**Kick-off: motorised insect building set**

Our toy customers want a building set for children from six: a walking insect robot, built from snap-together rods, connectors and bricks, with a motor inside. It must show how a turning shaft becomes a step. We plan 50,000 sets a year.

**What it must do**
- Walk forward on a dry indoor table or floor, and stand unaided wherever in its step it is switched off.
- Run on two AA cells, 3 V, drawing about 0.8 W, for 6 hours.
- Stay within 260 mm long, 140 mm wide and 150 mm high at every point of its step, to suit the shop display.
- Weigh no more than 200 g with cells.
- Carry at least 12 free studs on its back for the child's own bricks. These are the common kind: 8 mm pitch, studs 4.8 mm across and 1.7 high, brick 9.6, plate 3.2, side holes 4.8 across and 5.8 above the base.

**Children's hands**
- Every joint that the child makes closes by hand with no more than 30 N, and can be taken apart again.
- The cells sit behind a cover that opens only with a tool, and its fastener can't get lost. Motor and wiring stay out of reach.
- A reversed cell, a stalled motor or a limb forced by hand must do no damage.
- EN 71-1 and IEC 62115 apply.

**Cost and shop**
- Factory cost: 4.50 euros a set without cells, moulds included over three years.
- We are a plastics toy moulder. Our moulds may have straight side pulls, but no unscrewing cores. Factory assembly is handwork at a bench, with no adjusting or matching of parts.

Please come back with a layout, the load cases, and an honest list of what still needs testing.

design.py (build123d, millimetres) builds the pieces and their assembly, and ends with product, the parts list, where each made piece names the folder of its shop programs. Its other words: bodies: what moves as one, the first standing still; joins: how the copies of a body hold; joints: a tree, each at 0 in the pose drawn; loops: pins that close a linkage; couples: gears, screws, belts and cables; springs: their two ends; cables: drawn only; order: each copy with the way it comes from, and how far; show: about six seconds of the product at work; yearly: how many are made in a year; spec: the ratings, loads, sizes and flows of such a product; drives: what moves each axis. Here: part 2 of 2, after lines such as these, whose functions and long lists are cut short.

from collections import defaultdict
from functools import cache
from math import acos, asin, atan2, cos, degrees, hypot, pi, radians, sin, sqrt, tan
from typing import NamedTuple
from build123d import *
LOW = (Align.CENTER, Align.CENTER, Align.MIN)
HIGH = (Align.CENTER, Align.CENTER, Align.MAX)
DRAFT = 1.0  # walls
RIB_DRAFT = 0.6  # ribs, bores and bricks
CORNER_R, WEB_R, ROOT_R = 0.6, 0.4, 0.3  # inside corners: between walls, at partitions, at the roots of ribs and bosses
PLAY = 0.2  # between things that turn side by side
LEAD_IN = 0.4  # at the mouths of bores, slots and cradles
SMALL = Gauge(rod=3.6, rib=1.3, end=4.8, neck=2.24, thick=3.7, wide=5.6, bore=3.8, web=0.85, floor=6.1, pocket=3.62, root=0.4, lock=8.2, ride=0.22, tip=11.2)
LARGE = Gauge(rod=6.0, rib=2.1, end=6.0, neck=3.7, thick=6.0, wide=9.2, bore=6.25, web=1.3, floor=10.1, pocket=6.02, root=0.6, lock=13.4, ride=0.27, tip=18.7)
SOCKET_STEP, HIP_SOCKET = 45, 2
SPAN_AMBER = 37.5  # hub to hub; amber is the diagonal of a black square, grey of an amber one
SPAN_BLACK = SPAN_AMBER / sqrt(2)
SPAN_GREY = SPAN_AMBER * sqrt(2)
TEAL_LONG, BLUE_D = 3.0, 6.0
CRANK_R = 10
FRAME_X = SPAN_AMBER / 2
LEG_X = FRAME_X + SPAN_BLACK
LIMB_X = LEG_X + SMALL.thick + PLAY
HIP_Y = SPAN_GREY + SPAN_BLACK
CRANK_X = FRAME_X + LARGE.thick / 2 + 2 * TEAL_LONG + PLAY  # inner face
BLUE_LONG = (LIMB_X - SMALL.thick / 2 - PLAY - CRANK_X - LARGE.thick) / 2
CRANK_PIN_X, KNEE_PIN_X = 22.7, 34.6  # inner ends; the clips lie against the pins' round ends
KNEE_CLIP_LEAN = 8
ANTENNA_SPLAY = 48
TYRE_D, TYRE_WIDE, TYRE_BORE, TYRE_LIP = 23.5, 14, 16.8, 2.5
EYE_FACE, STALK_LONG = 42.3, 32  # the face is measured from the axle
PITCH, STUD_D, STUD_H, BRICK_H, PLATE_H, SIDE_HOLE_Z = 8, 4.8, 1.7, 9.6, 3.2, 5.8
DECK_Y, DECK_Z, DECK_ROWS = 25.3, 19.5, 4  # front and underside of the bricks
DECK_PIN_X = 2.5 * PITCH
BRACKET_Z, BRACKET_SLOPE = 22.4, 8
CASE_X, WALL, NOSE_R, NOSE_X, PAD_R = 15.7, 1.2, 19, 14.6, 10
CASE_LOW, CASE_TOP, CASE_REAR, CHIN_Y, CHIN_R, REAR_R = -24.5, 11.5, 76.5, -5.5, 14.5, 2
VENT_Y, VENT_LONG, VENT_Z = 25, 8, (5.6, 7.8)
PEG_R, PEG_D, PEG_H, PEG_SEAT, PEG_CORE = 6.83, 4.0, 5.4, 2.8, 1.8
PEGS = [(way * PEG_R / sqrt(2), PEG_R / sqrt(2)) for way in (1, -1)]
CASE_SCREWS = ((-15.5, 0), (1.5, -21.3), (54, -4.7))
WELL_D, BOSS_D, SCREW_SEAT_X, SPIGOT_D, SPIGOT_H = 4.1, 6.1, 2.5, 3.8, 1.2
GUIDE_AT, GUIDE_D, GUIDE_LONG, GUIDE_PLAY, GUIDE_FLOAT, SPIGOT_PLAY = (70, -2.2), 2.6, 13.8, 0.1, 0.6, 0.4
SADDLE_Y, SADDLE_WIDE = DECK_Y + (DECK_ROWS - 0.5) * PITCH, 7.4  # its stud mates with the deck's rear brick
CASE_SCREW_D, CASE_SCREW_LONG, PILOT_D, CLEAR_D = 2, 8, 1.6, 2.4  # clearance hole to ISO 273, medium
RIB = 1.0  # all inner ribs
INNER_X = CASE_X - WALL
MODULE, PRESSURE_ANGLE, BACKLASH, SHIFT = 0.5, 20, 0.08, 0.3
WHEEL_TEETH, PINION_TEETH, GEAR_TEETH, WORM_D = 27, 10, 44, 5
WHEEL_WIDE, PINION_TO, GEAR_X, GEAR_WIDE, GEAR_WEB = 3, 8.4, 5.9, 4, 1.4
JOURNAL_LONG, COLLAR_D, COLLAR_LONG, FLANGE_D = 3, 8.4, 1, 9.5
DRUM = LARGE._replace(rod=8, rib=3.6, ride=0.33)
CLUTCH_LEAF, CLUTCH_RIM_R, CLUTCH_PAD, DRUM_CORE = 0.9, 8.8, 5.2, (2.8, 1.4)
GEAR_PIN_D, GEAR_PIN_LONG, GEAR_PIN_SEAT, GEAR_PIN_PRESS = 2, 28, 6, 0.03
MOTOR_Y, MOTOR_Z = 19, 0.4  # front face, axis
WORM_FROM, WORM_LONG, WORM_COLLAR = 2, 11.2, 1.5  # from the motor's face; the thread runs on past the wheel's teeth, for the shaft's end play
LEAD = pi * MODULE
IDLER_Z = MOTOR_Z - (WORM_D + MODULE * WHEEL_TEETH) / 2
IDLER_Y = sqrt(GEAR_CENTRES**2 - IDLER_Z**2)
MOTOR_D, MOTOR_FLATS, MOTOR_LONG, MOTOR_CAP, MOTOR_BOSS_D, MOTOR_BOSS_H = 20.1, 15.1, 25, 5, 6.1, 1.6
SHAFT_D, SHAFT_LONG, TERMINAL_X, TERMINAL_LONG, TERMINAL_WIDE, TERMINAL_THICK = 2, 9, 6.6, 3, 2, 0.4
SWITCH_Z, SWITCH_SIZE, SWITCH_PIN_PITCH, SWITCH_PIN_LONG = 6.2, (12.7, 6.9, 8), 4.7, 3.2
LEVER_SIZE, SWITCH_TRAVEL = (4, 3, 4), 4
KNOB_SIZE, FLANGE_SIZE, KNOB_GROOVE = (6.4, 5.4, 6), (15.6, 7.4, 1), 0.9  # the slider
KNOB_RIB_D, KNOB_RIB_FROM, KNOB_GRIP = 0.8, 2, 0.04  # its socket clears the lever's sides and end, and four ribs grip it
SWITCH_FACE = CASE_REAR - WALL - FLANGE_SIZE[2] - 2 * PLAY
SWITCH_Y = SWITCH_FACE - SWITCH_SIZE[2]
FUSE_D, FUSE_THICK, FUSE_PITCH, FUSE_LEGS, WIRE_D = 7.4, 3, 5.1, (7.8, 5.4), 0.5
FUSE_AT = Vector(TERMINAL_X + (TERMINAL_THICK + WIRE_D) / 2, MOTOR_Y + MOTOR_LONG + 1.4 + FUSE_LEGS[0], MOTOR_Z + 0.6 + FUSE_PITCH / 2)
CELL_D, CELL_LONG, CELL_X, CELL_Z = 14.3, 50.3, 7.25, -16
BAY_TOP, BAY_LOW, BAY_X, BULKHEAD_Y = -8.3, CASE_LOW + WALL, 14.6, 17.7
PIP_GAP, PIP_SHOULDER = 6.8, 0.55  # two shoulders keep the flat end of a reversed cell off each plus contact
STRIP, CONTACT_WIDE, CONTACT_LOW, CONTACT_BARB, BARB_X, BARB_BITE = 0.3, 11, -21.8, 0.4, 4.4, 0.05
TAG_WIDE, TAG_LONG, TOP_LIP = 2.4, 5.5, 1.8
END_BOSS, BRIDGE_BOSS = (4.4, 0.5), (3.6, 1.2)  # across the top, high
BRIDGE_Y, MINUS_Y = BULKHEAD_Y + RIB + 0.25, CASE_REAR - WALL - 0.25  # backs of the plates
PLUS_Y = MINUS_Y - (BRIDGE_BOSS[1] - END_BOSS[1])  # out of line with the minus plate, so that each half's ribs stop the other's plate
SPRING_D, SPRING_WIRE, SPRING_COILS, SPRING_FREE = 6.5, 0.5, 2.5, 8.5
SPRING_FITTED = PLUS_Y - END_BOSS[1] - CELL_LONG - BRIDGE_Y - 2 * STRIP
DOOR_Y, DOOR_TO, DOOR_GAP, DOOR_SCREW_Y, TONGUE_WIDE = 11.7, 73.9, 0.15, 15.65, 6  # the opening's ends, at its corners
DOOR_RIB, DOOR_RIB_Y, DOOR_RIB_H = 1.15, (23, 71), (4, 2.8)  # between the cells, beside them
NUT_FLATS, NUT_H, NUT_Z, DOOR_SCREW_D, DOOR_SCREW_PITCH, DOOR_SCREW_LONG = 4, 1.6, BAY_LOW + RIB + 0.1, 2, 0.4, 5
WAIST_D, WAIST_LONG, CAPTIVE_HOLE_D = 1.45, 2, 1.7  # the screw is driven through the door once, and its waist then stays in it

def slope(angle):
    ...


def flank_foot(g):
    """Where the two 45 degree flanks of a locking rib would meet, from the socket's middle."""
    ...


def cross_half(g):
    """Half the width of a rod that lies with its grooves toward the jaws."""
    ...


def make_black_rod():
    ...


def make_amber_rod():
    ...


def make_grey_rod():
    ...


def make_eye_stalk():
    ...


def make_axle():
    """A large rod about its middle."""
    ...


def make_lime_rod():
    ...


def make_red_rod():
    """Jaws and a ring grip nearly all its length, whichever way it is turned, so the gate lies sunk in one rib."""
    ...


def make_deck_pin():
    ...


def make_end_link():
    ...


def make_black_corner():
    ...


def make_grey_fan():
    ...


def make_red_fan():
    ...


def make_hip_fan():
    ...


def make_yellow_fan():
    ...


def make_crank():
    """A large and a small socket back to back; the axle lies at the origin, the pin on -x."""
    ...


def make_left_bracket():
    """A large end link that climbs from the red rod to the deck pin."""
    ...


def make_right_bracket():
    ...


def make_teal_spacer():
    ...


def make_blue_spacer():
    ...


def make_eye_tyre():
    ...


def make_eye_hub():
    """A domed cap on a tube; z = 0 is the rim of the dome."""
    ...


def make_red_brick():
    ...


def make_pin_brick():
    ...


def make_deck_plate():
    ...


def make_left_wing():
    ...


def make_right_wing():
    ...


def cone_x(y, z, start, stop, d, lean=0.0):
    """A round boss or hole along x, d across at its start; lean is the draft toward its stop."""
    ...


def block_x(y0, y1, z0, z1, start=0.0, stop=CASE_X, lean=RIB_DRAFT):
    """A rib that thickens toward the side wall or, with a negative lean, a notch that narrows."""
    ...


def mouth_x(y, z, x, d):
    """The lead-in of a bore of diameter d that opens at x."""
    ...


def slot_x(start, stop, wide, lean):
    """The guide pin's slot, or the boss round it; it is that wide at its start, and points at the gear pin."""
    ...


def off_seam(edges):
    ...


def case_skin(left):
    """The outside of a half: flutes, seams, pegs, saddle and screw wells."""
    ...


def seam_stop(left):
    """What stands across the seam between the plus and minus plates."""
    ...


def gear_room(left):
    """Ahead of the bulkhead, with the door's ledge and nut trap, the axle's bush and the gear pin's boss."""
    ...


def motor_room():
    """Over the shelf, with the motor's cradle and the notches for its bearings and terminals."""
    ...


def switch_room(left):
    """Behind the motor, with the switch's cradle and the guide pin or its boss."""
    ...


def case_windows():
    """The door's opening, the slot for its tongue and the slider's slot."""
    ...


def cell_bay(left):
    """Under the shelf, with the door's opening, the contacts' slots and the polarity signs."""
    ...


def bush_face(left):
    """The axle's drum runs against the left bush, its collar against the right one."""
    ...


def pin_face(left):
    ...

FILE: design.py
def case_half(left):
    """The skin less its rooms."""
    with BuildPart() as saddle:
        add(block_x(SADDLE_Y - SADDLE_WIDE / 2 + WALL, SADDLE_Y + SADDLE_WIDE / 2 - WALL, CASE_TOP - 2 * WALL, DECK_Z - WALL, 0, SADDLE_WIDE / 2 - WALL, -RIB_DRAFT))
        fillet(off_seam(saddle.edges()), CORNER_R)
    with BuildPart() as room:
        add([gear_room(left), motor_room(), switch_room(left), cell_bay(left), saddle.part])
        for y, z in CASE_SCREWS:
            add(cone_x(y, z, 0, CASE_X, BOSS_D, RIB_DRAFT), mode=Mode.SUBTRACT)
    with BuildPart() as half:
        add(case_skin(left))
        add(room.part, mode=Mode.SUBTRACT)
        add(seam_stop(left))
        journal = CASE_X - JOURNAL_LONG
        add(cone_x(0, 0, journal, CASE_X + 1, LARGE.rod + PLAY), mode=Mode.SUBTRACT)
        add(cone_x(0, 0, 0, journal, LARGE.rod + PLAY + 2 * journal * slope(RIB_DRAFT), -RIB_DRAFT), mode=Mode.SUBTRACT)
        add(mouth_x(0, 0, bush_face(left), LARGE.rod + PLAY), mode=Mode.SUBTRACT)
        pin_bore = GEAR_PIN_D + (GEAR_PIN_PRESS if left else -GEAR_PIN_PRESS)  # pressed into the right half, so that it stands square
        add(cone_x(IDLER_Y, IDLER_Z, 0, GEAR_PIN_LONG / 2 + 0.1 * left, pin_bore), mode=Mode.SUBTRACT)
        seat = GEAR_PIN_LONG / 2 - GEAR_PIN_SEAT
        add(cone_x(IDLER_Y, IDLER_Z, 0, seat, pin_bore + 2 * seat * slope(RIB_DRAFT), -RIB_DRAFT), mode=Mode.SUBTRACT)
        add(mouth_x(IDLER_Y, IDLER_Z, pin_face(left), pin_bore), mode=Mode.SUBTRACT)
        for y, z in PEGS:
            add(cone_x(y, z, INNER_X - 1, CASE_X + PEG_H - WALL, PEG_CORE, -DRAFT), mode=Mode.SUBTRACT)
        if left:
            add(slot_x(0, GUIDE_LONG + 0.4, GUIDE_D + GUIDE_PLAY, -RIB_DRAFT), mode=Mode.SUBTRACT)
            add(slot_x(0, LEAD_IN + 0.05, GUIDE_D + GUIDE_PLAY + 2 * LEAD_IN, -45), mode=Mode.SUBTRACT)
        else:
            add(cone_x(*GUIDE_AT, -GUIDE_LONG, 0, GUIDE_D - 2 * GUIDE_LONG * slope(RIB_DRAFT), RIB_DRAFT))
            chamfer(half.edges().group_by(Axis.X)[0], LEAD_IN)
        for y, z in CASE_SCREWS:
            if left:
                add(cone_x(y, z, 0, SPIGOT_H + 0.1, SPIGOT_D + SPIGOT_PLAY), mode=Mode.SUBTRACT)
                add(mouth_x(y, z, 0, SPIGOT_D + SPIGOT_PLAY), mode=Mode.SUBTRACT)
                add(cone_x(y, z, 0, SCREW_SEAT_X, CLEAR_D), mode=Mode.SUBTRACT)
            else:
                add(cone_x(y, z, -SPIGOT_H, PLAY - SPIGOT_H, SPIGOT_D - 2 * PLAY, 45))
                add(cone_x(y, z, PLAY - SPIGOT_H, 0, SPIGOT_D))
                add(cone_x(y, z, -SPIGOT_H, CASE_SCREW_LONG - 1.6, PILOT_D + 0.08, -RIB_DRAFT), mode=Mode.SUBTRACT)
        for z in VENT_Z:
            add(block_x(VENT_Y - VENT_LONG / 2 + 1, VENT_Y + VENT_LONG / 2, z - 0.65, z + 0.65, MOTOR_D / 2, CASE_X + 1, -RIB_DRAFT), mode=Mode.SUBTRACT)
        add(case_windows()[-1], mode=Mode.SUBTRACT)
        with Locations((0, DOOR_SCREW_Y, CASE_LOW)):
            Cylinder(DOOR_SCREW_D / 2 + 0.1, DOOR_SCREW_LONG + 2, align=LOW, mode=Mode.SUBTRACT)
    return half.part


def make_left_case():
    return case_half(True)


def make_right_case():
    with BuildPart() as half:
        mirror(case_half(False), about=Plane.YZ)
    return half.part


def make_door():
    """The cell door; z = 0 is its outer face, y = 0 its screw."""
    half, front, rear = INNER_X - 0.15, DOOR_Y + DOOR_GAP - DOOR_SCREW_Y, DOOR_TO - DOOR_GAP - DOOR_SCREW_Y
    eaves, tip = WALL - half * slope(RIB_DRAFT), CASE_REAR - 0.3 - DOOR_SCREW_Y
    with BuildPart() as door:
        with BuildSketch(Plane.XZ.offset(-rear)):
            Polygon((0.3 - half, 0), (half - 0.3, 0), (half, 0.3), (half, eaves), (0, WALL), (-half, eaves), (-half, 0.3), align=None)
        extrude(amount=rear - front)
        with BuildSketch(Plane.YZ):
            Polygon((rear - 3, WALL / 2), (rear, WALL / 2), (rear, WALL + 0.1), (tip - 0.5, WALL + 0.1), (tip, WALL + 0.4), (tip, 2 * WALL + 0.1), (rear - 1.3, 2 * WALL + 0.1), align=None)
        extrude(amount=TONGUE_WIDE / 2, both=True)
        start, stop = (y - DOOR_SCREW_Y for y in DOOR_RIB_Y)
        for x, high in ((0, DOOR_RIB_H[0]), (DOOR_RIB / 2 - half, DOOR_RIB_H[1]), (half - DOOR_RIB / 2, DOOR_RIB_H[1])):  # ribs, so that it can't be bowed off its tongue
            with BuildPart():
                with BuildSketch(Plane.XZ.offset(-stop)), Locations((x, eaves)):
                    Trapezoid(DOOR_RIB, WALL + high - eaves, 90 - RIB_DRAFT, align=(Align.CENTER, Align.MIN))
                extrude(amount=stop - start)
                with BuildSketch(Plane.YZ), Locations(((start + stop) / 2, WALL / 2)):
                    Trapezoid(stop - start, high + WALL, 45, 75, align=(Align.CENTER, Align.MIN))
                extrude(amount=half, both=True, mode=Mode.INTERSECT)
        fillet([e for e in door.edges().filter_by(Axis.Y) if start < e.center().Y < stop and eaves < e.center().Z < WALL and abs(e.center().X) < half - 0.1], CORNER_R)
        Cylinder(CAPTIVE_HOLE_D / 2, 2 * WALL, align=LOW, mode=Mode.SUBTRACT)
    return door.part


def make_slider():
    """The switch's ribbed finger slide; its flange covers the slot and keeps it in the case."""
    with BuildPart() as slider:
        for (long, wide, high), corner in ((FLANGE_SIZE, 1), (KNOB_SIZE, 0.8)):
            with BuildSketch():
                RectangleRounded(long, wide, corner)
            extrude(amount=high, taper=DRAFT)
        shoulder = slider.faces().filter_by(Plane.XY).sort_by(Axis.Z)[1]
        fillet(slider.edges().group_by(Axis.Z)[-1] + shoulder.outer_wire().edges(), 0.4)
        with Locations((0, 0, KNOB_SIZE[2] + 0.05)), GridLocations(1.6 * KNOB_GROOVE, 0, 3, 1):
            Cylinder(KNOB_GROOVE / 2, 2 * KNOB_SIZE[1], rotation=(90, 0, 0), mode=Mode.SUBTRACT)
        long, wide, deep = (size + PLAY for size in LEVER_SIZE)
        Box(long, wide, deep, align=LOW, mode=Mode.SUBTRACT)
        x, y = ((size - KNOB_GRIP + KNOB_RIB_D) / 2 for size in LEVER_SIZE[:2])
        with Locations((0, 0, KNOB_RIB_FROM)), Locations((x, 0), (-x, 0), (0, y), (0, -y)):
            Cylinder(KNOB_RIB_D / 2, deep - KNOB_RIB_FROM, align=LOW)
            Cone(KNOB_RIB_D / 4, KNOB_RIB_D / 2, LEAD_IN, align=HIGH)
    return slider.part


# ---- Gears
def gear_outline(teeth, shift=0.0):
    """Involute teeth; one is centred on +x."""
    pitch_r, angle = MODULE * teeth / 2, radians(PRESSURE_ANGLE)
    base, tip, root = pitch_r * cos(angle), pitch_r + MODULE * (0.9 + shift), pitch_r - MODULE * (1.25 - shift)
    half = (MODULE * (pi / 2 + 2 * shift * tan(angle)) - BACKLASH) / (2 * pitch_r) + tan(angle) - angle

    def flank(r, tooth, way):
        roll = acos(min(base / r, 1))
        turn = 2 * pi * tooth / teeth + way * (half - tan(roll) + roll)
        return r * cos(turn), r * sin(turn)

    foot = max(base, root)
    with BuildSketch() as outline:
        with BuildLine():
            for k in range(teeth):
                for way in (-1, 1):
                    ThreePointArc(*(flank(r, k, way) for r in (foot, (foot + tip) / 2, tip)))
                    if root < foot:
                        Line(flank(root, k, way), flank(foot, k, way))
                Line(flank(tip, k, -1), flank(tip, k, 1))
                Line(flank(root, k, 1), flank(root, k + 1, -1))
        make_face()
    return outline.sketch


def make_compound_gear():
    with BuildPart() as gear:
        extrude(gear_outline(WHEEL_TEETH), WHEEL_WIDE / 2, both=True)
        with Locations((0, 0, -WHEEL_WIDE / 2)):  # cored between hub and rim
            Cylinder(MODULE * WHEEL_TEETH / 2 - 1.6, WHEEL_WIDE - GEAR_WEB, align=LOW, mode=Mode.SUBTRACT)
            Cylinder(GEAR_PIN_D / 2 + 1.2, WHEEL_WIDE, align=LOW)
        extrude(gear_outline(PINION_TEETH, SHIFT), PINION_TO, dir=(0, 0, 1))
        Cylinder(GEAR_PIN_D / 2 + 0.08, 3 * PINION_TO, mode=Mode.SUBTRACT)
        with Locations((0, 0, -WHEEL_WIDE / 2)):
            Cone(GEAR_PIN_D / 2 + 0.3, GEAR_PIN_D / 2, 0.3, align=LOW, mode=Mode.SUBTRACT)
    return gear.part


def make_output_gear():
    """A toothed ring about z = 0. Two pads centre it on the axle's drum, and two leaves press their noses into the drum's grooves."""
    inside, foot, crest = DRUM.rod / 2 + PLAY / 2, flank_foot(DRUM), cross_half(DRUM) - DRUM.ride
    with BuildSketch() as windows:
        Circle(CLUTCH_RIM_R)
        with PolarLocations(0, 2):
            with Locations((0, inside)):
                Rectangle(2 * CLUTCH_RIM_R, CLUTCH_LEAF, align=(Align.CENTER, Align.MIN), mode=Mode.SUBTRACT)
        with PolarLocations(0, 2):
            Polygon((foot - crest, crest), (crest - foot, crest), (inside - foot, inside), (foot - inside, inside), align=None, mode=Mode.SUBTRACT)
        with BuildSketch(mode=Mode.SUBTRACT):
            Circle(inside + WALL)
            Rectangle(2 * CLUTCH_RIM_R, CLUTCH_PAD, mode=Mode.INTERSECT)
            Rectangle(2 * CLUTCH_RIM_R + 1, WALL)
            Circle(DRUM.rod / 2 + 0.06, mode=Mode.SUBTRACT)
        fillet([v for v in windows.vertices() if hypot(v.X, v.Y) > CLUTCH_RIM_R - 0.01 or abs(v.Y) > crest - 0.01], 0.45)
    with BuildPart() as gear:
        extrude(gear_outline(GEAR_TEETH, -SHIFT), GEAR_WIDE / 2, both=True)
        extrude(windows.sketch, GEAR_WIDE, both=True, mode=Mode.SUBTRACT)
    return gear.part


def make_worm():
    """Single start, right-handed; the groove crosses +x at z = WORM_COLLAR + LEAD / 2."""
    r, flank = WORM_D / 2, slope(PRESSURE_ANGLE)
    root, out, half = r - 1.2 * MODULE, r + MODULE + 0.1, LEAD / 4 + BACKLASH / 2
    with BuildPart() as turn:
        with BuildLine():
            path = Helix(LEAD, LEAD, r)
        with BuildSketch(Plane.XZ):
            Polygon((root, -half + (r - root) * flank), (out, -half - (out - r) * flank), (out, half + (out - r) * flank), (root, half - (r - root) * flank), align=None)
        sweep(path=path, is_frenet=True)
    with BuildPart() as worm:
        Cylinder(r + 0.9 * MODULE, WORM_LONG, align=LOW, rotation=(0, 0, 100))
        for k in range(int((WORM_LONG - WORM_COLLAR) / LEAD) + 1):
            with Locations((0, 0, WORM_COLLAR + (k + 0.5) * LEAD)):
                add(turn.part, mode=Mode.SUBTRACT)
        Cylinder((SHAFT_D - 0.04) / 2, SHAFT_LONG - WORM_FROM + 0.5, align=LOW, mode=Mode.SUBTRACT)
        Cone(SHAFT_D / 2 + 0.3, SHAFT_D / 2 - 0.1, 0.4, align=LOW, mode=Mode.SUBTRACT)
    return worm.part


# ---- Cell contacts. From the cell's axis, x runs up the bay's end wall and z toward the cell.
def plate_edges(x):
    """Floor and roof of a drafted slot, at that distance from the seam."""
    wedge = x * slope(RIB_DRAFT)
    return CONTACT_LOW - CELL_Z + wedge, BAY_TOP - CELL_Z - wedge


def end_contact_outline():
    """The outer barbs hold it in its half until the case is shut; a solder tag rises through the shelf."""
    w = CONTACT_WIDE / 2
    low, high = plate_edges(CELL_X + BARB_X)
    barbs = [[(edge + way * (BARB_BITE - CONTACT_BARB * (k != 0)), BARB_X + k * 0.7) for k in (-1, 0, 1)] for edge, way in ((low, -1), (high, 1))]
    low, high = barbs[0][0][0], barbs[1][0][0]
    side = [*barbs[0], (low, w), (high, w), *barbs[1][::-1], (high, TAG_WIDE / 2), (high + TAG_LONG, TAG_WIDE / 2)]
    return [(x, -y) for x, y in side] + side[::-1]


def bridge_outline():
    w = CELL_X + CONTACT_WIDE / 2
    low, high = plate_edges(w + 4)
    side = [(low, w - 0.8), (low + 0.8, w), (high - 0.8, w), (high, w - 0.8)]
    return [(x, -y) for x, y in side] + side[::-1]


END_BOSSES = {0: END_BOSS}
BRIDGE_BOSSES = {CELL_X: END_BOSS, -CELL_X: BRIDGE_BOSS}  # the low one centres the spring


def contact(outline, bosses):
    with BuildPart() as plate:
        with BuildSketch():
            Polygon(*outline, align=None)
        extrude(amount=STRIP, dir=(0, 0, 1))
        for y, (top, high) in bosses.items():
            for z, mode in ((STRIP, Mode.ADD), (0, Mode.SUBTRACT)):
                with Locations((0, y, z)):
                    Cone(top / 2 + high, top / 2, high, align=LOW, mode=mode)
    return plate.part


def make_end_contact():
    return contact(end_contact_outline(), END_BOSSES)


def make_bridge_contact():
    return contact(bridge_outline(), BRIDGE_BOSSES)


def make_cell_spring():
    with BuildPart() as spring:
        Cylinder(SPRING_D / 2, SPRING_FITTED, align=LOW)
        Cylinder(SPRING_D / 2 - SPRING_WIRE, SPRING_FITTED, align=LOW, mode=Mode.SUBTRACT)
    return spring.part


# ---- Bought parts
def make_motor():
    with BuildPart() as motor:
        for less, top, long in ((0, 0, MOTOR_LONG - MOTOR_CAP), (1, MOTOR_CAP - MOTOR_LONG, MOTOR_CAP)):  # steel can, plastic end cap
            with BuildSketch(Plane.XY.offset(top)):
                Circle((MOTOR_D - less) / 2)
                Rectangle(MOTOR_D + 1, MOTOR_FLATS - less, mode=Mode.INTERSECT)
            extrude(amount=-long)
        fillet(motor.faces().sort_by(Axis.Z)[-1].edges(), 0.9)
        Cylinder(MOTOR_BOSS_D / 2, MOTOR_BOSS_H, align=LOW)
        Cylinder(SHAFT_D / 2 + 0.02, 2 * MOTOR_BOSS_H + 2, mode=Mode.SUBTRACT)
        with Locations((0, 0, -MOTOR_LONG)):
            Cylinder(MOTOR_BOSS_D / 2, TERMINAL_LONG / 2, align=HIGH)  # rear bearing
            with GridLocations(2 * TERMINAL_X, 0, 2, 1):
                Box(TERMINAL_THICK, TERMINAL_WIDE, TERMINAL_LONG, align=HIGH)
    return motor.part


def make_motor_shaft():
    with BuildPart() as shaft:
        with Locations((0, 0, SHAFT_LONG)):
            Cylinder(SHAFT_D / 2, SHAFT_LONG + MOTOR_BOSS_H + 0.9, align=HIGH)
        chamfer(shaft.edges().group_by(Axis.Z)[-1], 0.2)
    return shaft.part


def make_capacitor():
    """A ceramic disc whose legs reach forward on to the motor's terminals."""
    with BuildPart() as capacitor:
        Cylinder(2, 1.8)
        fillet(capacitor.edges().filter_by(GeomType.CIRCLE), 0.7)
        for way in (-1, 1):
            with BuildLine():
                leg = FilletPolyline((way, 0), (way * TERMINAL_X, 0), (way * TERMINAL_X, -3.6), radius=1)
            with BuildSketch(Plane.YZ.offset(way)):
                Circle(WIRE_D / 2)
            sweep(path=leg)
    return capacitor.part


def make_fuse():
    """A coated disc whose two legs point along -x; the longer lies on the motor's terminal."""
    with BuildPart() as fuse:
        Cylinder(FUSE_D / 2, FUSE_THICK)
        fillet(fuse.edges().filter_by(GeomType.CIRCLE), 1)
        for way, long in zip((-1, 1), FUSE_LEGS):
            with BuildSketch(Plane.YZ):
                with Locations((way * FUSE_PITCH / 2, 0)):
                    Circle(WIRE_D / 2)
            extrude(amount=-long)
    return fuse.part


def make_switch():
    long, wide, high = SWITCH_SIZE
    with BuildPart() as switch:
        Box(long, wide, high, align=LOW)
        with Locations((0, 0, high)):
            Box(LEVER_SIZE[0] + SWITCH_TRAVEL, LEVER_SIZE[1] + 0.2, 2, mode=Mode.SUBTRACT)
        with GridLocations(SWITCH_PIN_PITCH, 0, 3, 1):
            Box(1.2, 0.4, SWITCH_PIN_LONG, align=HIGH)
    return switch.part


def make_switch_lever():
    with BuildPart() as lever:
        with Locations((0, 0, -0.95)):
            Box(*LEVER_SIZE[:2], LEVER_SIZE[2] + 0.95, align=LOW)
    return lever.part


def make_cell():
    with BuildPart() as cell:
        Cylinder(CELL_D / 2, CELL_LONG - 1.2, align=LOW)
        chamfer(cell.edges().filter_by(GeomType.CIRCLE), 0.4)
        Cylinder(2.55, CELL_LONG, align=LOW)
    return cell.part


def pan_screw(d, long, head_d, head_h, point):
    with BuildPart() as screw:
        Cylinder(head_d / 2, head_h, align=LOW)
        fillet(screw.edges().group_by(Axis.Z)[-1], 0.7)
        Cylinder(d / 2, long - point[0], align=HIGH)
        with Locations((0, 0, -long)):
            Cone(point[1] / 2, d / 2, point[0], align=LOW)
        with Locations((0, 0, head_h)), PolarLocations(0, 2, 0, 180):
            Box(2.1, 0.5, 1, align=HIGH, mode=Mode.SUBTRACT)
    return screw.part


def make_case_screw():
    return pan_screw(CASE_SCREW_D, CASE_SCREW_LONG, 3.8, 1.66, (1.6, 0.4))


def make_door_screw():
    with BuildPart() as screw:
        add(pan_screw(DOOR_SCREW_D, DOOR_SCREW_LONG, 4, 1.6, (0.24, 1.5)))
        Cylinder(DOOR_SCREW_D, WAIST_LONG, align=HIGH, mode=Mode.SUBTRACT)
        Cylinder(WAIST_D / 2, WAIST_LONG, align=HIGH)
    return screw.part


def make_door_nut():
    with BuildPart() as nut:
        with BuildSketch():
            RegularPolygon(NUT_FLATS / 2, 6, major_radius=False)
            Circle(DOOR_SCREW_D / 2, mode=Mode.SUBTRACT)
        extrude(amount=NUT_H)
    return nut.part


def make_gear_pin():
    with BuildPart() as pin:
        Cylinder(GEAR_PIN_D / 2, GEAR_PIN_LONG, align=LOW)
        chamfer(pin.edges().filter_by(GeomType.CIRCLE), 0.2)
    return pin.part


COUPLER = hypot(2 * SPAN_AMBER, SPAN_AMBER)  # crank pin to knee
REACH = CRANK_R + HIP_Y  # crank pin to hip
KNEE_ANGLE = acos((COUPLER**2 + REACH**2 - SPAN_AMBER**2) / (2 * COUPLER * REACH))
LIMB_TILT = degrees(KNEE_ANGLE - atan2(1, 2))
KNEE_Y, KNEE_Z = COUPLER * cos(KNEE_ANGLE) - CRANK_R, COUPLER * sin(KNEE_ANGLE)
LEG_LEAN = degrees(atan2(HIP_Y - KNEE_Y, KNEE_Z))

# It stands on the round ends of the front feet and on the rims of the rear rods.
FRONT_FOOT = Vector(0, -CRANK_R, 0) + Vector(0, 0, -SPAN_AMBER).rotate(Axis.X, LIMB_TILT)
REAR_FOOT = Vector(0, HIP_Y, 0) + Vector(0, 0.65 * SMALL.root - SMALL.rod / 2, SMALL.floor - SPAN_AMBER).rotate(Axis.X, LEG_LEAN)
STRIDE = REAR_FOOT - FRONT_FOOT
NOSE_UP = degrees(atan2(STRIDE.Z, STRIDE.Y) + asin(SMALL.wide / 2 / STRIDE.length))
STAND = Pos(0, 0, -REAR_FOOT.rotate(Axis.X, -NOSE_UP).Z) * Rot(-NOSE_UP, 0, 0)

places, bodies, joins = defaultdict(list), defaultdict(list), []
X, Y, Z = Vector(1, 0, 0), Vector(0, 1, 0), Vector(0, 0, 1)
SPRING_SEATS = {1: Vector(CELL_X, BRIDGE_Y + STRIP, CELL_Z), -1: Vector(-CELL_X, MINUS_Y - STRIP, CELL_Z)}


def point(*xyz):
    return [round(v, 3) for v in (STAND * Pos(*xyz)).position]


def way(direction):
    return [round(v, 5) for v in direction.normalized().rotate(Axis.X, -NOSE_UP)]


def move(direction, travel):
    return [round(travel * v, 4) for v in way(direction)]


def frame(origin, x_dir, z_dir):
    return Location(Plane(origin, x_dir, z_dir))


def upright(x, y=0, z=0, angle=0):
    """A hub whose axis runs across the insect; angle 0 points rearward, 90 up."""
    return frame((x, y, z), Y, X) * Rot(0, 0, angle)


def normal(place):
    return Plane(place).z_dir


def put(piece, place, body="frame", **held):
    """Places a copy; snap=, press= and solder= name the copies that hold it."""
    places[piece].append(STAND * place)
    name = f"{piece}-{len(places[piece])}"
    bodies[body].append(name)
    joins.extend([name, other, how] for how, others in held.items() for other in others)
    return name


def seated(hub, socket, g=SMALL):
    """A rod's place in a hub's socket."""
    return hub * Rot(0, 0, socket * SOCKET_STEP) * Pos(g.floor, 0)


def beyond(hub, socket, span, own=0, roll=0):
    """The next hub along a socket, which takes the rod in its own socket of that number."""
    return hub * Rot(0, 0, socket * SOCKET_STEP) * Pos(span, 0) * Rot(roll, 0, 0) * Rot(0, 0, 180 - own * SOCKET_STEP)


def crosswise(x, y, z, angle, side):
    """A rod across the insect, its grooves turned to the jaws of a clip that lies at that angle."""
    return frame((x, y, z), X * side, Y.rotate(Axis.X, angle + SOCKET_STEP))


def clipped(x, y, z, angle):
    """An end link clipped crosswise on a rod; its socket opens toward that angle."""
    return upright(x, y, z, angle) * Pos(-SMALL.lock, 0)


def step(names, direction=None, travel=12):
    return {"put": [names] if isinstance(names, str) else list(names), **({"from": way(direction), "travel": travel} if direction else {})}


def group(name, *steps):
    return {"group": name, "steps": list(steps)}


def build_block():
    """The power block, as its maker closes it."""
    here = Location()
    right, left = put("Right case", here), put("Left case", here)
    plus, minus = (put("End contact", frame((side * CELL_X, y, CELL_Z), Z, -Y), press=[half]) for side, y, half in ((1, PLUS_Y, left), (-1, MINUS_Y, right)))
    bridge = put("Bridge contact", frame((0, BRIDGE_Y, CELL_Z), Z, Y))
    springs = [put("Cell spring", frame(SPRING_SEATS[side], Z, Y * side), solder=[plate]) for side, plate in ((1, bridge), (-1, minus))]
    nut = put("Door nut", Pos(0, DOOR_SCREW_Y, NUT_Z + 0.02))
    pin = put("Gear pin", upright(-GEAR_PIN_LONG / 2, IDLER_Y, IDLER_Z), press=[right])
    toward_axle = degrees(atan2(-IDLER_Z, -IDLER_Y))
    in_mesh = toward_axle + (180 + (toward_axle - 180) * GEAR_TEETH) / PINION_TEETH
    compound = put("Compound gear", upright(0, IDLER_Y, IDLER_Z, in_mesh), "idler")
    axle = put("Axle", crosswise(0, 0, 0, 0, 1), "crank")
    output = put("Output gear", upright(GEAR_X), "crank")
    mount = frame((0, MOTOR_Y, MOTOR_Z), X, -Y)
    motor, shaft = put("Motor", mount), put("Motor shaft", mount, "rotor")
    top_tooth = IDLER_Y - MODULE * WHEEL_TEETH / 2 * radians((in_mesh - 90) % (360 / WHEEL_TEETH))
    mesh = 270 - 360 * (MOTOR_Y - top_tooth - WORM_FROM - WORM_COLLAR - LEAD / 2) / LEAD
    worm = put("Worm", mount * Pos(0, 0, WORM_FROM) * Rot(0, 0, mesh), "rotor", press=[shaft])
    capacitor = put("Capacitor", Pos(0, MOTOR_Y + MOTOR_LONG + 5, MOTOR_Z + (TERMINAL_WIDE + WIRE_D) / 2), solder=[motor])
    fuse = put("Fuse", upright(*FUSE_AT), solder=[motor])
    switch = put("Switch", frame((0, SWITCH_Y, SWITCH_Z), X, Y))
    off = -SWITCH_TRAVEL / 2
    lever = put("Switch lever", frame((off, SWITCH_FACE, SWITCH_Z), X, Y), "switch")
    slider = put("Slider", frame((off, SWITCH_FACE + PLAY / 2, SWITCH_Z), X, Y), "switch", press=[lever])
    screws = [put("Case screw", upright(SCREW_SEAT_X, y, z)) for y, z in CASE_SCREWS]
    cells = {side: put("Cell", frame(seat + Y * side * SPRING_FITTED, X, Y * side)) for side, seat in SPRING_SEATS.items()}
    door = put("Door", Pos(0, DOOR_SCREW_Y, CASE_LOW))
    door_screw = put("Door screw", frame((0, DOOR_SCREW_Y, CASE_LOW), X, -Z))
    swing = {"at": point(0, DOOR_TO, BAY_LOW + 0.1), "axis": way(X), "angle": 4}
    return [
        step(right),
        group("bridge", step(bridge), step(springs[0], Y)),
        group("minus", step(minus), step(springs[1], -Y)),
        step("@bridge", X, 32),
        step("@minus", X, 32),
        step([nut, pin], X, 32),
        step(compound, X, 30),
        group("motor", step([motor, shaft]), step(worm, -Y), step(capacitor, Z), step(fuse, X)),
        step("@motor", X, 30),
        group("axle", step(axle), step(output, X, 45)),
        step("@axle", X, 65),
        group("switch", step([switch, lever]), step(slider, Y)),
        step("@switch", X, 25),
        group("left case", step(left), step(plus, -X, 20)),
        step("@left case", X, 48),
        step(screws, X, 25),
        *({"put": [cell], "path": [move(-Y * side, PIP_SHOULDER + PLAY), move(-Z, 25)]} for side, cell in cells.items()),
        {"put": [door], "turn": swing, "path": [move((-Y).rotate(Axis.X, swing["angle"]), 3), move(-Z, 12)]},
        {**step(door_screw, -Z), "lead": DOOR_SCREW_PITCH, "at": point(0, DOOR_SCREW_Y, CASE_LOW)},
    ]


def build_truss(side):
    """One side of the frame. Returns its steps and the copies that the rest is built on."""
    out, hub = X * side, upright(side * FRAME_X)
    fan = put("Yellow fan", hub, press=["Left case-1" if side > 0 else "Right case-1"])
    lime = put("Lime rod", seated(hub, 0, LARGE), snap=[fan])
    mast = put("Red rod", seated(hub, 2, LARGE), snap=[fan])
    stalk = put("Eye stalk", seated(hub, 3, LARGE), snap=[fan])
    apex = beyond(hub, 0, SPAN_GREY)
    top = put("Red fan", apex, snap=[lime])
    fore, aft, tail = (put("Amber rod", seated(apex, k), snap=[top]) for k in (1, 3, 4))
    # The front corner's spare socket points down, as a skid that carries the body while the feet swing forward
    front_hub, rear_hub = beyond(apex, 1, SPAN_AMBER, own=2), beyond(apex, 3, SPAN_AMBER, own=1)
    front, rear = (put("Black corner", at * Rot(0, 0, SOCKET_STEP), snap=[rod]) for at, rod in ((front_hub, fore), (rear_hub, aft)))
    rail = put("Grey rod", seated(front_hub, 1), snap=[front, rear])
    post = put("Black rod", seated(rear_hub, 0), snap=[rear])
    cross_hub = frame((side * FRAME_X, HIP_Y, 0), out, Y * side)
    cross = put("Red fan", cross_hub, snap=[post])
    hip = put("Black rod", seated(cross_hub, 0), snap=[cross])
    steps = [step(fan, out, 32), step([lime, mast, stalk], out), step(top, out), step([fore, aft, tail], out), step([front, rear], out),
             step([rail, post], out), step(cross, Y), step(hip, Y)]
    return steps, {"mast": mast, "stalk": stalk, "cross": cross, "hip": hip}


def build_limb(side, name, hip):
    """Crank, front limb, rear leg and knee of one side."""
    out, limb, leg = X * side, f"{name} limb", f"{name} leg"
    teal = [put("Teal spacer", upright(side * (CRANK_X - PLAY / 2 - (k - 0.5) * TEAL_LONG)), "crank") for k in (2, 1)]
    crank = put("Crank", frame((side * (CRANK_X + LARGE.thick / 2), 0, 0), Y, out), "crank", snap=["Axle-1"])
    pin = put("Grey rod", crosswise(side * CRANK_PIN_X, -CRANK_R, 0, 0, side), "crank", snap=[crank])
    blue = [put("Blue spacer", upright(side * (CRANK_X + LARGE.thick + (k + 0.5) * BLUE_LONG), -CRANK_R), "crank") for k in (0, 1)]
    clips = [put("End link", clipped(side * (LIMB_X + PLAY + k * SMALL.thick), -CRANK_R, 0, -90), "crank", snap=[pin]) for k in (1, 2)]

    hub = upright(side * LIMB_X, -CRANK_R, 0, 180 + LIMB_TILT)
    shoulder = put("Red fan", hub, limb)
    spokes = [put(rod, seated(hub, k), limb, snap=[shoulder]) for k, rod in enumerate(("Grey rod", "Black rod", "Amber rod", "Black rod", "Amber rod"))]
    claw_hub, elbow_hub = beyond(hub, 0, SPAN_GREY), beyond(hub, 4, SPAN_AMBER, own=3)
    claw = put("Red fan", claw_hub, limb, snap=[spokes[0]])
    foot = put("End link", beyond(hub, 2, SPAN_AMBER), limb, snap=[spokes[2]])
    elbow = put("Grey fan", elbow_hub, limb, snap=[spokes[4]])
    fingers = [put("Black rod", seated(claw_hub, k), limb, snap=[claw]) for k in (3, 4)]
    tips = [put("End link", beyond(claw_hub, k, SPAN_BLACK), limb, snap=[finger]) for k, finger in zip((3, 4), fingers)]
    thigh = put("Grey rod", seated(elbow_hub, 0), limb, snap=[elbow])
    eye = put("End link", beyond(elbow_hub, 0, SPAN_GREY), limb, snap=[thigh])

    up = Z.rotate(Axis.X, LEG_LEAN)
    leg_hub = frame((side * LEG_X, HIP_Y, 0), up, out.cross(up))
    rocker = put("Hip fan", leg_hub, leg, snap=[hip])
    upper, lower = (put("Amber rod", seated(leg_hub, k), leg, snap=[rocker]) for k in (0, 4))
    knee = put("End link", beyond(leg_hub, 0, SPAN_AMBER, roll=90), leg, snap=[upper])
    hang = 90 + KNEE_CLIP_LEAN
    knee_pin = put("Knee pin", crosswise(side * KNEE_PIN_X, KNEE_Y, KNEE_Z, hang, side), leg)
    keepers = [put("End link", clipped(side * x, KNEE_Y, KNEE_Z, hang), leg, snap=[knee_pin]) for x in (LEG_X - SMALL.thick - 0.05, LIMB_X + SMALL.thick + PLAY)]
    return [
        *(step(ring, out, 25) for ring in teal), step(crank, -Y, 14), step(pin, -Y, 8), *(step(ring, out, 32) for ring in blue),
        group(limb, step(shoulder), step(spokes, out), step([claw, foot, elbow], out), step([*fingers, thigh], out), step([*tips, eye], out)),
        step("@" + limb, out, 20), *(step(clip, Z, 8) for clip in clips),
        group(leg, step(rocker), step([upper, lower], normal(leg_hub)), step(knee, out)),
        step("@" + leg, Y.rotate(Axis.X, LEG_LEAN)), step(knee_pin, out, 22), step(keepers, -Y.rotate(Axis.X, hang), 8),
    ]

def build_deck(masts):
    middle, row = DECK_Y + DECK_ROWS * PITCH / 2, DECK_Y + PITCH / 2
    lower = [put("Deck plate", Pos(side * 1.5 * PITCH, middle, DECK_Z - PLATE_H)) for side in (1, -1)]
    saddle = ["Left case-1", "Right case-1"]
    bricks = [put("Red brick", Pos(0, row + k * PITCH, DECK_Z), press=lower + saddle * (k == DECK_ROWS - 1)) for k in range(DECK_ROWS)]
    greys, wings, upper, pins, brackets = [], [], [], [], []
    for side, name, plate, mast in zip((1, -1), ("Left", "Right"), lower, masts):
        greys.append(put("Pin brick", Pos(side * DECK_PIN_X, row, DECK_Z), press=[plate]))
        wings.append(put(f"{name} wing", Pos(side * 2 * PITCH, DECK_Y + PITCH, DECK_Z), press=[plate]))
        upper.append(put("Deck plate", Pos(side * 1.5 * PITCH, middle, DECK_Z + BRICK_H), press=[*bricks, greys[-1], wings[-1]]))
        pins.append(put("Deck pin", frame((side * DECK_PIN_X, LARGE.floor, DECK_Z + SIDE_HOLE_Z), Y, Z), press=[greys[-1]]))
        brackets.append(put(f"{name} bracket", frame((side * FRAME_X, 0, BRACKET_Z), Y, Z), snap=[pins[-1]], press=[mast]))
    return [
        group("deck", step(bricks[0]), step(lower, -Z), *(step(brick, Z, 14) for brick in bricks[1:]), step(greys, Z, 14), step(wings, Z, 14),
              step(upper, Z), step(pins, -Y), step(brackets, -Z)),
        step("@deck", Z, 30),
    ]


def build_head(side, name, mast, stalk):
    """Antenna and eye of one side."""
    outward = (-Y).rotate(Axis.Z, side * ANTENNA_SPLAY)
    hub = frame((side * FRAME_X, 0, SPAN_AMBER), -Z, outward.cross(Z))
    base = put("Grey fan", hub, snap=[mast])
    feeler = put("Grey rod", seated(hub, 3), snap=[base])
    tip = put("End link", beyond(hub, 3, SPAN_GREY), snap=[feeler])
    gaze = (Z - Y).normalized()
    rear = frame(X * side * FRAME_X + gaze * (EYE_FACE - TYRE_WIDE), Z + Y, gaze)
    cap = put("Eye hub", rear * Pos(0, 0, TYRE_WIDE - TYRE_LIP), press=[stalk])
    tyre = put("Eye tyre", rear, press=[cap])
    across = normal(hub) * side
    return [step(base, across, 8), step(feeler, across, 8), step(tip, across, 8),
            group(f"{name} eye", step(cap), step(tyre, gaze, 16)), step(f"@{name} eye", gaze, 18)]


SIDES = {1: "left", -1: "right"}
order, mounts = build_block(), {}
for hand in SIDES:
    truss_steps, mounts[hand] = build_truss(hand)
    order += truss_steps
order.append(step(put("Amber rod", seated(Pos(-FRAME_X, HIP_Y, 0), 0), snap=[mounts[hand]["cross"] for hand in SIDES]), Y))  # rear cross rod
order += build_deck([mounts[hand]["mast"] for hand in SIDES])
for hand, word in SIDES.items():
    order += build_limb(hand, word, mounts[hand]["hip"])
for hand, word in SIDES.items():
    order += build_head(hand, word, mounts[hand]["mast"], mounts[hand]["stalk"])


def copies(piece, shape):
    return [place * shape for place in places[piece]]


if __name__ == "__main__":
    assembly = Compound(children=[
        *copies("Right case", make_right_case()),  # Right case
        *copies("Left case", make_left_case()),  # Left case
        *copies("Door", make_door()),  # Door
        *copies("Slider", make_slider()),  # Slider
        *copies("Worm", make_worm()),  # Worm
        *copies("Compound gear", make_compound_gear()),  # Compound gear
        *copies("Output gear", make_output_gear()),  # Output gear
        *copies("End contact", make_end_contact()),  # End contact
        *copies("Bridge contact", make_bridge_contact()),  # Bridge contact
        *copies("Cell spring", make_cell_spring()),  # Cell spring
        *copies("Motor", make_motor()),  # Motor
        *copies("Motor shaft", make_motor_shaft()),  # Motor shaft
        *copies("Capacitor", make_capacitor()),  # Capacitor
        *copies("Fuse", make_fuse()),  # Fuse
        *copies("Switch", make_switch()),  # Switch
        *copies("Switch lever", make_switch_lever()),  # Switch lever
        *copies("Cell", make_cell()),  # Cell
        *copies("Gear pin", make_gear_pin()),  # Gear pin
        *copies("Case screw", make_case_screw()),  # Case screw
        *copies("Door screw", make_door_screw()),  # Door screw
        *copies("Door nut", make_door_nut()),  # Door nut
        *copies("Axle", make_axle()),  # Axle
        *copies("Crank", make_crank()),  # Crank
        *copies("Teal spacer", make_teal_spacer()),  # Teal spacer
        *copies("Blue spacer", make_blue_spacer()),  # Blue spacer
        *copies("Black rod", make_black_rod()),  # Black rod
        *copies("Amber rod", make_amber_rod()),  # Amber rod
        *copies("Knee pin", make_amber_rod()),  # Knee pin
        *copies("Grey rod", make_grey_rod()),  # Grey rod
        *copies("Lime rod", make_lime_rod()),  # Lime rod
        *copies("Red rod", make_red_rod()),  # Red rod
        *copies("Eye stalk", make_eye_stalk()),  # Eye stalk
        *copies("End link", make_end_link()),  # End link
        *copies("Black corner", make_black_corner()),  # Black corner
        *copies("Grey fan", make_grey_fan()),  # Grey fan
        *copies("Red fan", make_red_fan()),  # Red fan
        *copies("Hip fan", make_hip_fan()),  # Hip fan
        *copies("Yellow fan", make_yellow_fan()),  # Yellow fan
        *copies("Left bracket", make_left_bracket()),  # Left bracket
        *copies("Right bracket", make_right_bracket()),  # Right bracket
        *copies("Deck pin", make_deck_pin()),  # Deck pin
        *copies("Pin brick", make_pin_brick()),  # Pin brick
        *copies("Red brick", make_red_brick()),  # Red brick
        *copies("Deck plate", make_deck_plate()),  # Deck plate
        *copies("Left wing", make_left_wing()),  # Left wing
        *copies("Right wing", make_right_wing()),  # Right wing
        *copies("Eye hub", make_eye_hub()),  # Eye hub
        *copies("Eye tyre", make_eye_tyre()),  # Eye tyre
    ])

ACETAL, RED, GREY, BLACK, PALE, PURPLE = "acetal (POM)", "#c4161f", "#918f8d", "#161618", "#f4e43c", "#4b2482"
MOULDED = {
    "Right case": ("ABS", GREY), "Left case": ("ABS", GREY), "Door": ("ABS", GREY), "Slider": ("ABS", BLACK),
    "Worm": (ACETAL, "#f0efe8"), "Compound gear": ("PA6", "#e9e2c8"), "Output gear": (ACETAL, "#f0efe8"),
    "Axle": (ACETAL, "#fbc013"), "Crank": (ACETAL, "#e6e33e"), "Teal spacer": (ACETAL, "#1a98a6"), "Blue spacer": (ACETAL, "#1646a5"),
    "Black rod": (ACETAL, BLACK), "Amber rod": (ACETAL, "#f8b410"), "Grey rod": (ACETAL, "#75777a"), "Lime rod": (ACETAL, "#a3c232"),
    "Red rod": (ACETAL, RED), "Eye stalk": (ACETAL, "#f2f2ee"), "End link": (ACETAL, "#2a9e2e"), "Black corner": (ACETAL, "#2c2c2f"),
    "Grey fan": (ACETAL, "#b7b7ba"), "Red fan": (ACETAL, "#b3121a"), "Hip fan": (ACETAL, "#b3121a"), "Yellow fan": (ACETAL, "#dfa91c"),
    "Left bracket": (ACETAL, PURPLE), "Right bracket": (ACETAL, PURPLE), "Deck pin": (ACETAL, PALE),
    "Pin brick": ("ABS", "#858b8d"), "Red brick": ("ABS", RED), "Deck plate": ("ABS", RED), "Left wing": ("ABS", RED), "Right wing": ("ABS", RED),
    "Eye hub": ("ABS", "#24282a"), "Eye tyre": ("TPE", "#d62f36"),
}
MOTOR, SWITCH = "small brushed DC motor 130, 3 V, 12000 rpm", "slide switch SPDT, 12.7 x 6.9, 4 mm travel, lever 4, 3 A"
AXLE_RPM = 84  # with the motor at 10000 rpm
TERMINAL_Y, PIN_Y, PIN_Z = MOTOR_Y + MOTOR_LONG + TERMINAL_LONG, SWITCH_Y - SWITCH_PIN_LONG + 0.7, SWITCH_Z + 0.2
LOOP_Z, TAG_Z = BAY_TOP + RIB + 0.9, BAY_TOP + TAG_LONG - 1.8


def folder(piece):
    return piece.lower().replace(" ", "_")


def lead(colour, *through):
    return {"d": 1.0, "finish": f"{colour} plastic", "through": [["frame", point(*at), way(heading)] for at, heading in through]}


def hinge(name, on, moves, *at):
    return {"name": name, "type": "hinge", "on": on, "moves": moves, "at": point(*at), "axis": way(X)}


product = {
    "name": "Motorised rod-and-connector walking fly",
    "yearly": 50000,
    "pieces": {
        **{piece: {"folder": folder(piece), "material": material, "finish": f"{colour} plastic"} for piece, (material, colour) in MOULDED.items()},
        "Knee pin": {"folder": folder("Amber rod"), "material": ACETAL, "finish": f"{PALE} plastic"},
        **{piece: {"folder": folder(piece), "material": "steel DC01", "finish": "nickel"} for piece in ("End contact", "Bridge contact")},
        "Cell spring": {"folder": folder("Cell spring"), "material": "spring steel", "finish": "nickel"},
        "Motor": {"bought": MOTOR, "material": "steel", "finish": "zinc steel", "grams": 16.6},
        "Motor shaft": {"bought": MOTOR, "material": "steel", "finish": "steel", "grams": 0.27},
        "Capacitor": {"bought": "ceramic disc capacitor 100 nF 50 V", "material": "ceramic", "finish": "#c98a2b paint", "grams": 0.1},
        "Fuse": {"bought": "resettable PTC fuse, radial, 0.5 A hold, 1 A trip", "material": "epoxy", "finish": "#e0b422 paint", "grams": 0.3},
        "Switch": {"bought": SWITCH, "material": "zinc steel", "finish": "zinc steel", "grams": 1.54},
        "Switch lever": {"bought": SWITCH, "material": "pom", "finish": "black plastic", "grams": 0.3},
        "Cell": {"bought": "CELL AA", "grams": 23},
        "Gear pin": {"bought": f"ISO2338 {GEAR_PIN_D}x{GEAR_PIN_LONG}"},
        "Case screw": {"bought": f"TAPPING {CASE_SCREW_D}x{CASE_SCREW_LONG}"},
        "Door screw": {"bought": f"captive pan head screw M{DOOR_SCREW_D}x{DOOR_SCREW_LONG}, cross recess, waisted to {WAIST_D}", "material": "steel", "finish": "zinc steel", "grams": 0.23,
                       "threads": [{"male": True, "d": DOOR_SCREW_D, "pitch": DOOR_SCREW_PITCH, "from": [0, 0, -WAIST_LONG], "to": [0, 0, -DOOR_SCREW_LONG]}]},
        "Door nut": {"bought": f"ISO4032 M{DOOR_SCREW_D}"},
    },
    "bodies": dict(bodies),
    "joins": joins,
    "joints": [
        hinge("crank", "frame", "crank", 0, 0, 0),
        hinge("idler", "frame", "idler", 0, IDLER_Y, IDLER_Z),
        {**hinge("rotor", "frame", "rotor", 0, MOTOR_Y, MOTOR_Z), "axis": way(-Y)},
        *[hinge(f"{word} shoulder", "crank", f"{word} limb", hand * LIMB_X, -CRANK_R, 0) for hand, word in SIDES.items()],
        *[hinge(f"{word} hip", "frame", f"{word} leg", hand * (LEG_X - SMALL.lock), HIP_Y, 0) for hand, word in SIDES.items()],
        {"name": "switch", "type": "slide", "on": "frame", "moves": "switch", "at": point(0, SWITCH_FACE, SWITCH_Z), "axis": way(X), "range": [0, SWITCH_TRAVEL]},
    ],
    "loops": [{"between": [f"{word} limb", f"{word} leg"], "at": point(hand * LIMB_X, KNEE_Y, KNEE_Z), "axis": way(X)} for hand, word in SIDES.items()],
    "couples": [
        {"follows": "idler", "drive": "crank", "ratio": -GEAR_TEETH / PINION_TEETH, "between": ["Compound gear-1", "Output gear-1"]},
        {"follows": "rotor", "drive": "idler", "ratio": -WHEEL_TEETH, "between": ["Worm-1", "Compound gear-1"]},
    ],
    "drives": [{"joint": "crank", "by": ["Motor-1", "Motor shaft-1"], "rated": 0.033, "peak": 0.105, "speed": AXLE_RPM * 6}],
    # One rail: 3 V from two AA cells in series, 0.27 A walking, 1.3 A stalled until the fuse trips; 26 AWG leads.
    # Plus contact - red lead - switch (3 A, the only stop) - red lead - fuse - motor, with 100 nF across it - black lead - minus contact.
    # The first lead is 65 long and lies in a loop on the shelf, so that both its ends are soldered while the halves lie 48 apart.
    "cables": [
        lead("red", ((CELL_X, PLUS_Y - STRIP, LOOP_Z), -Y), ((3, 69.5, LOOP_Z), -X), ((-8, 69.5, LOOP_Z), -X), ((-12, 65.5, LOOP_Z), -Y), ((-8, 61.5, LOOP_Z), X),
             ((6, 60, LOOP_Z), X), ((11, 59, -1), Z), ((7.5, 59.5, PIN_Z), Y / 4 - X), ((SWITCH_PIN_PITCH, PIN_Y, PIN_Z), Y)),
        lead("red", ((0, PIN_Y, PIN_Z), -Y), ((2.5, FUSE_AT.Y, PIN_Z), -Y), (FUSE_AT + (-WIRE_D / 2, 0.6 - FUSE_LEGS[1], FUSE_PITCH / 2), X)),
        lead("black", ((-TERMINAL_X, TERMINAL_Y, MOTOR_Z), Y), ((-CELL_X, 57, -0.4), Y - Z / 4), ((-CELL_X, 67, TAG_Z), Y), ((-CELL_X, MINUS_Y - STRIP, TAG_Z), Y)),
    ],
    "springs": [{"copy": f"Cell spring-{number}", "from": ["frame", point(*seat)], "to": ["frame", point(*(seat + Y * side * SPRING_FITTED))]}
                for number, (side, seat) in enumerate(SPRING_SEATS.items(), 1)],
    "order": order,
    "show": [{"move": {"switch": SWITCH_TRAVEL}, "seconds": 0.5}, {"move": {"crank": 5 * AXLE_RPM * 6}, "seconds": 5, "steady": True}, {"move": {"switch": 0}, "seconds": 0.5}],
    "spec": {"grams": 165, "volts": 3, "watts": 0.8, "run_hours": 6},
}
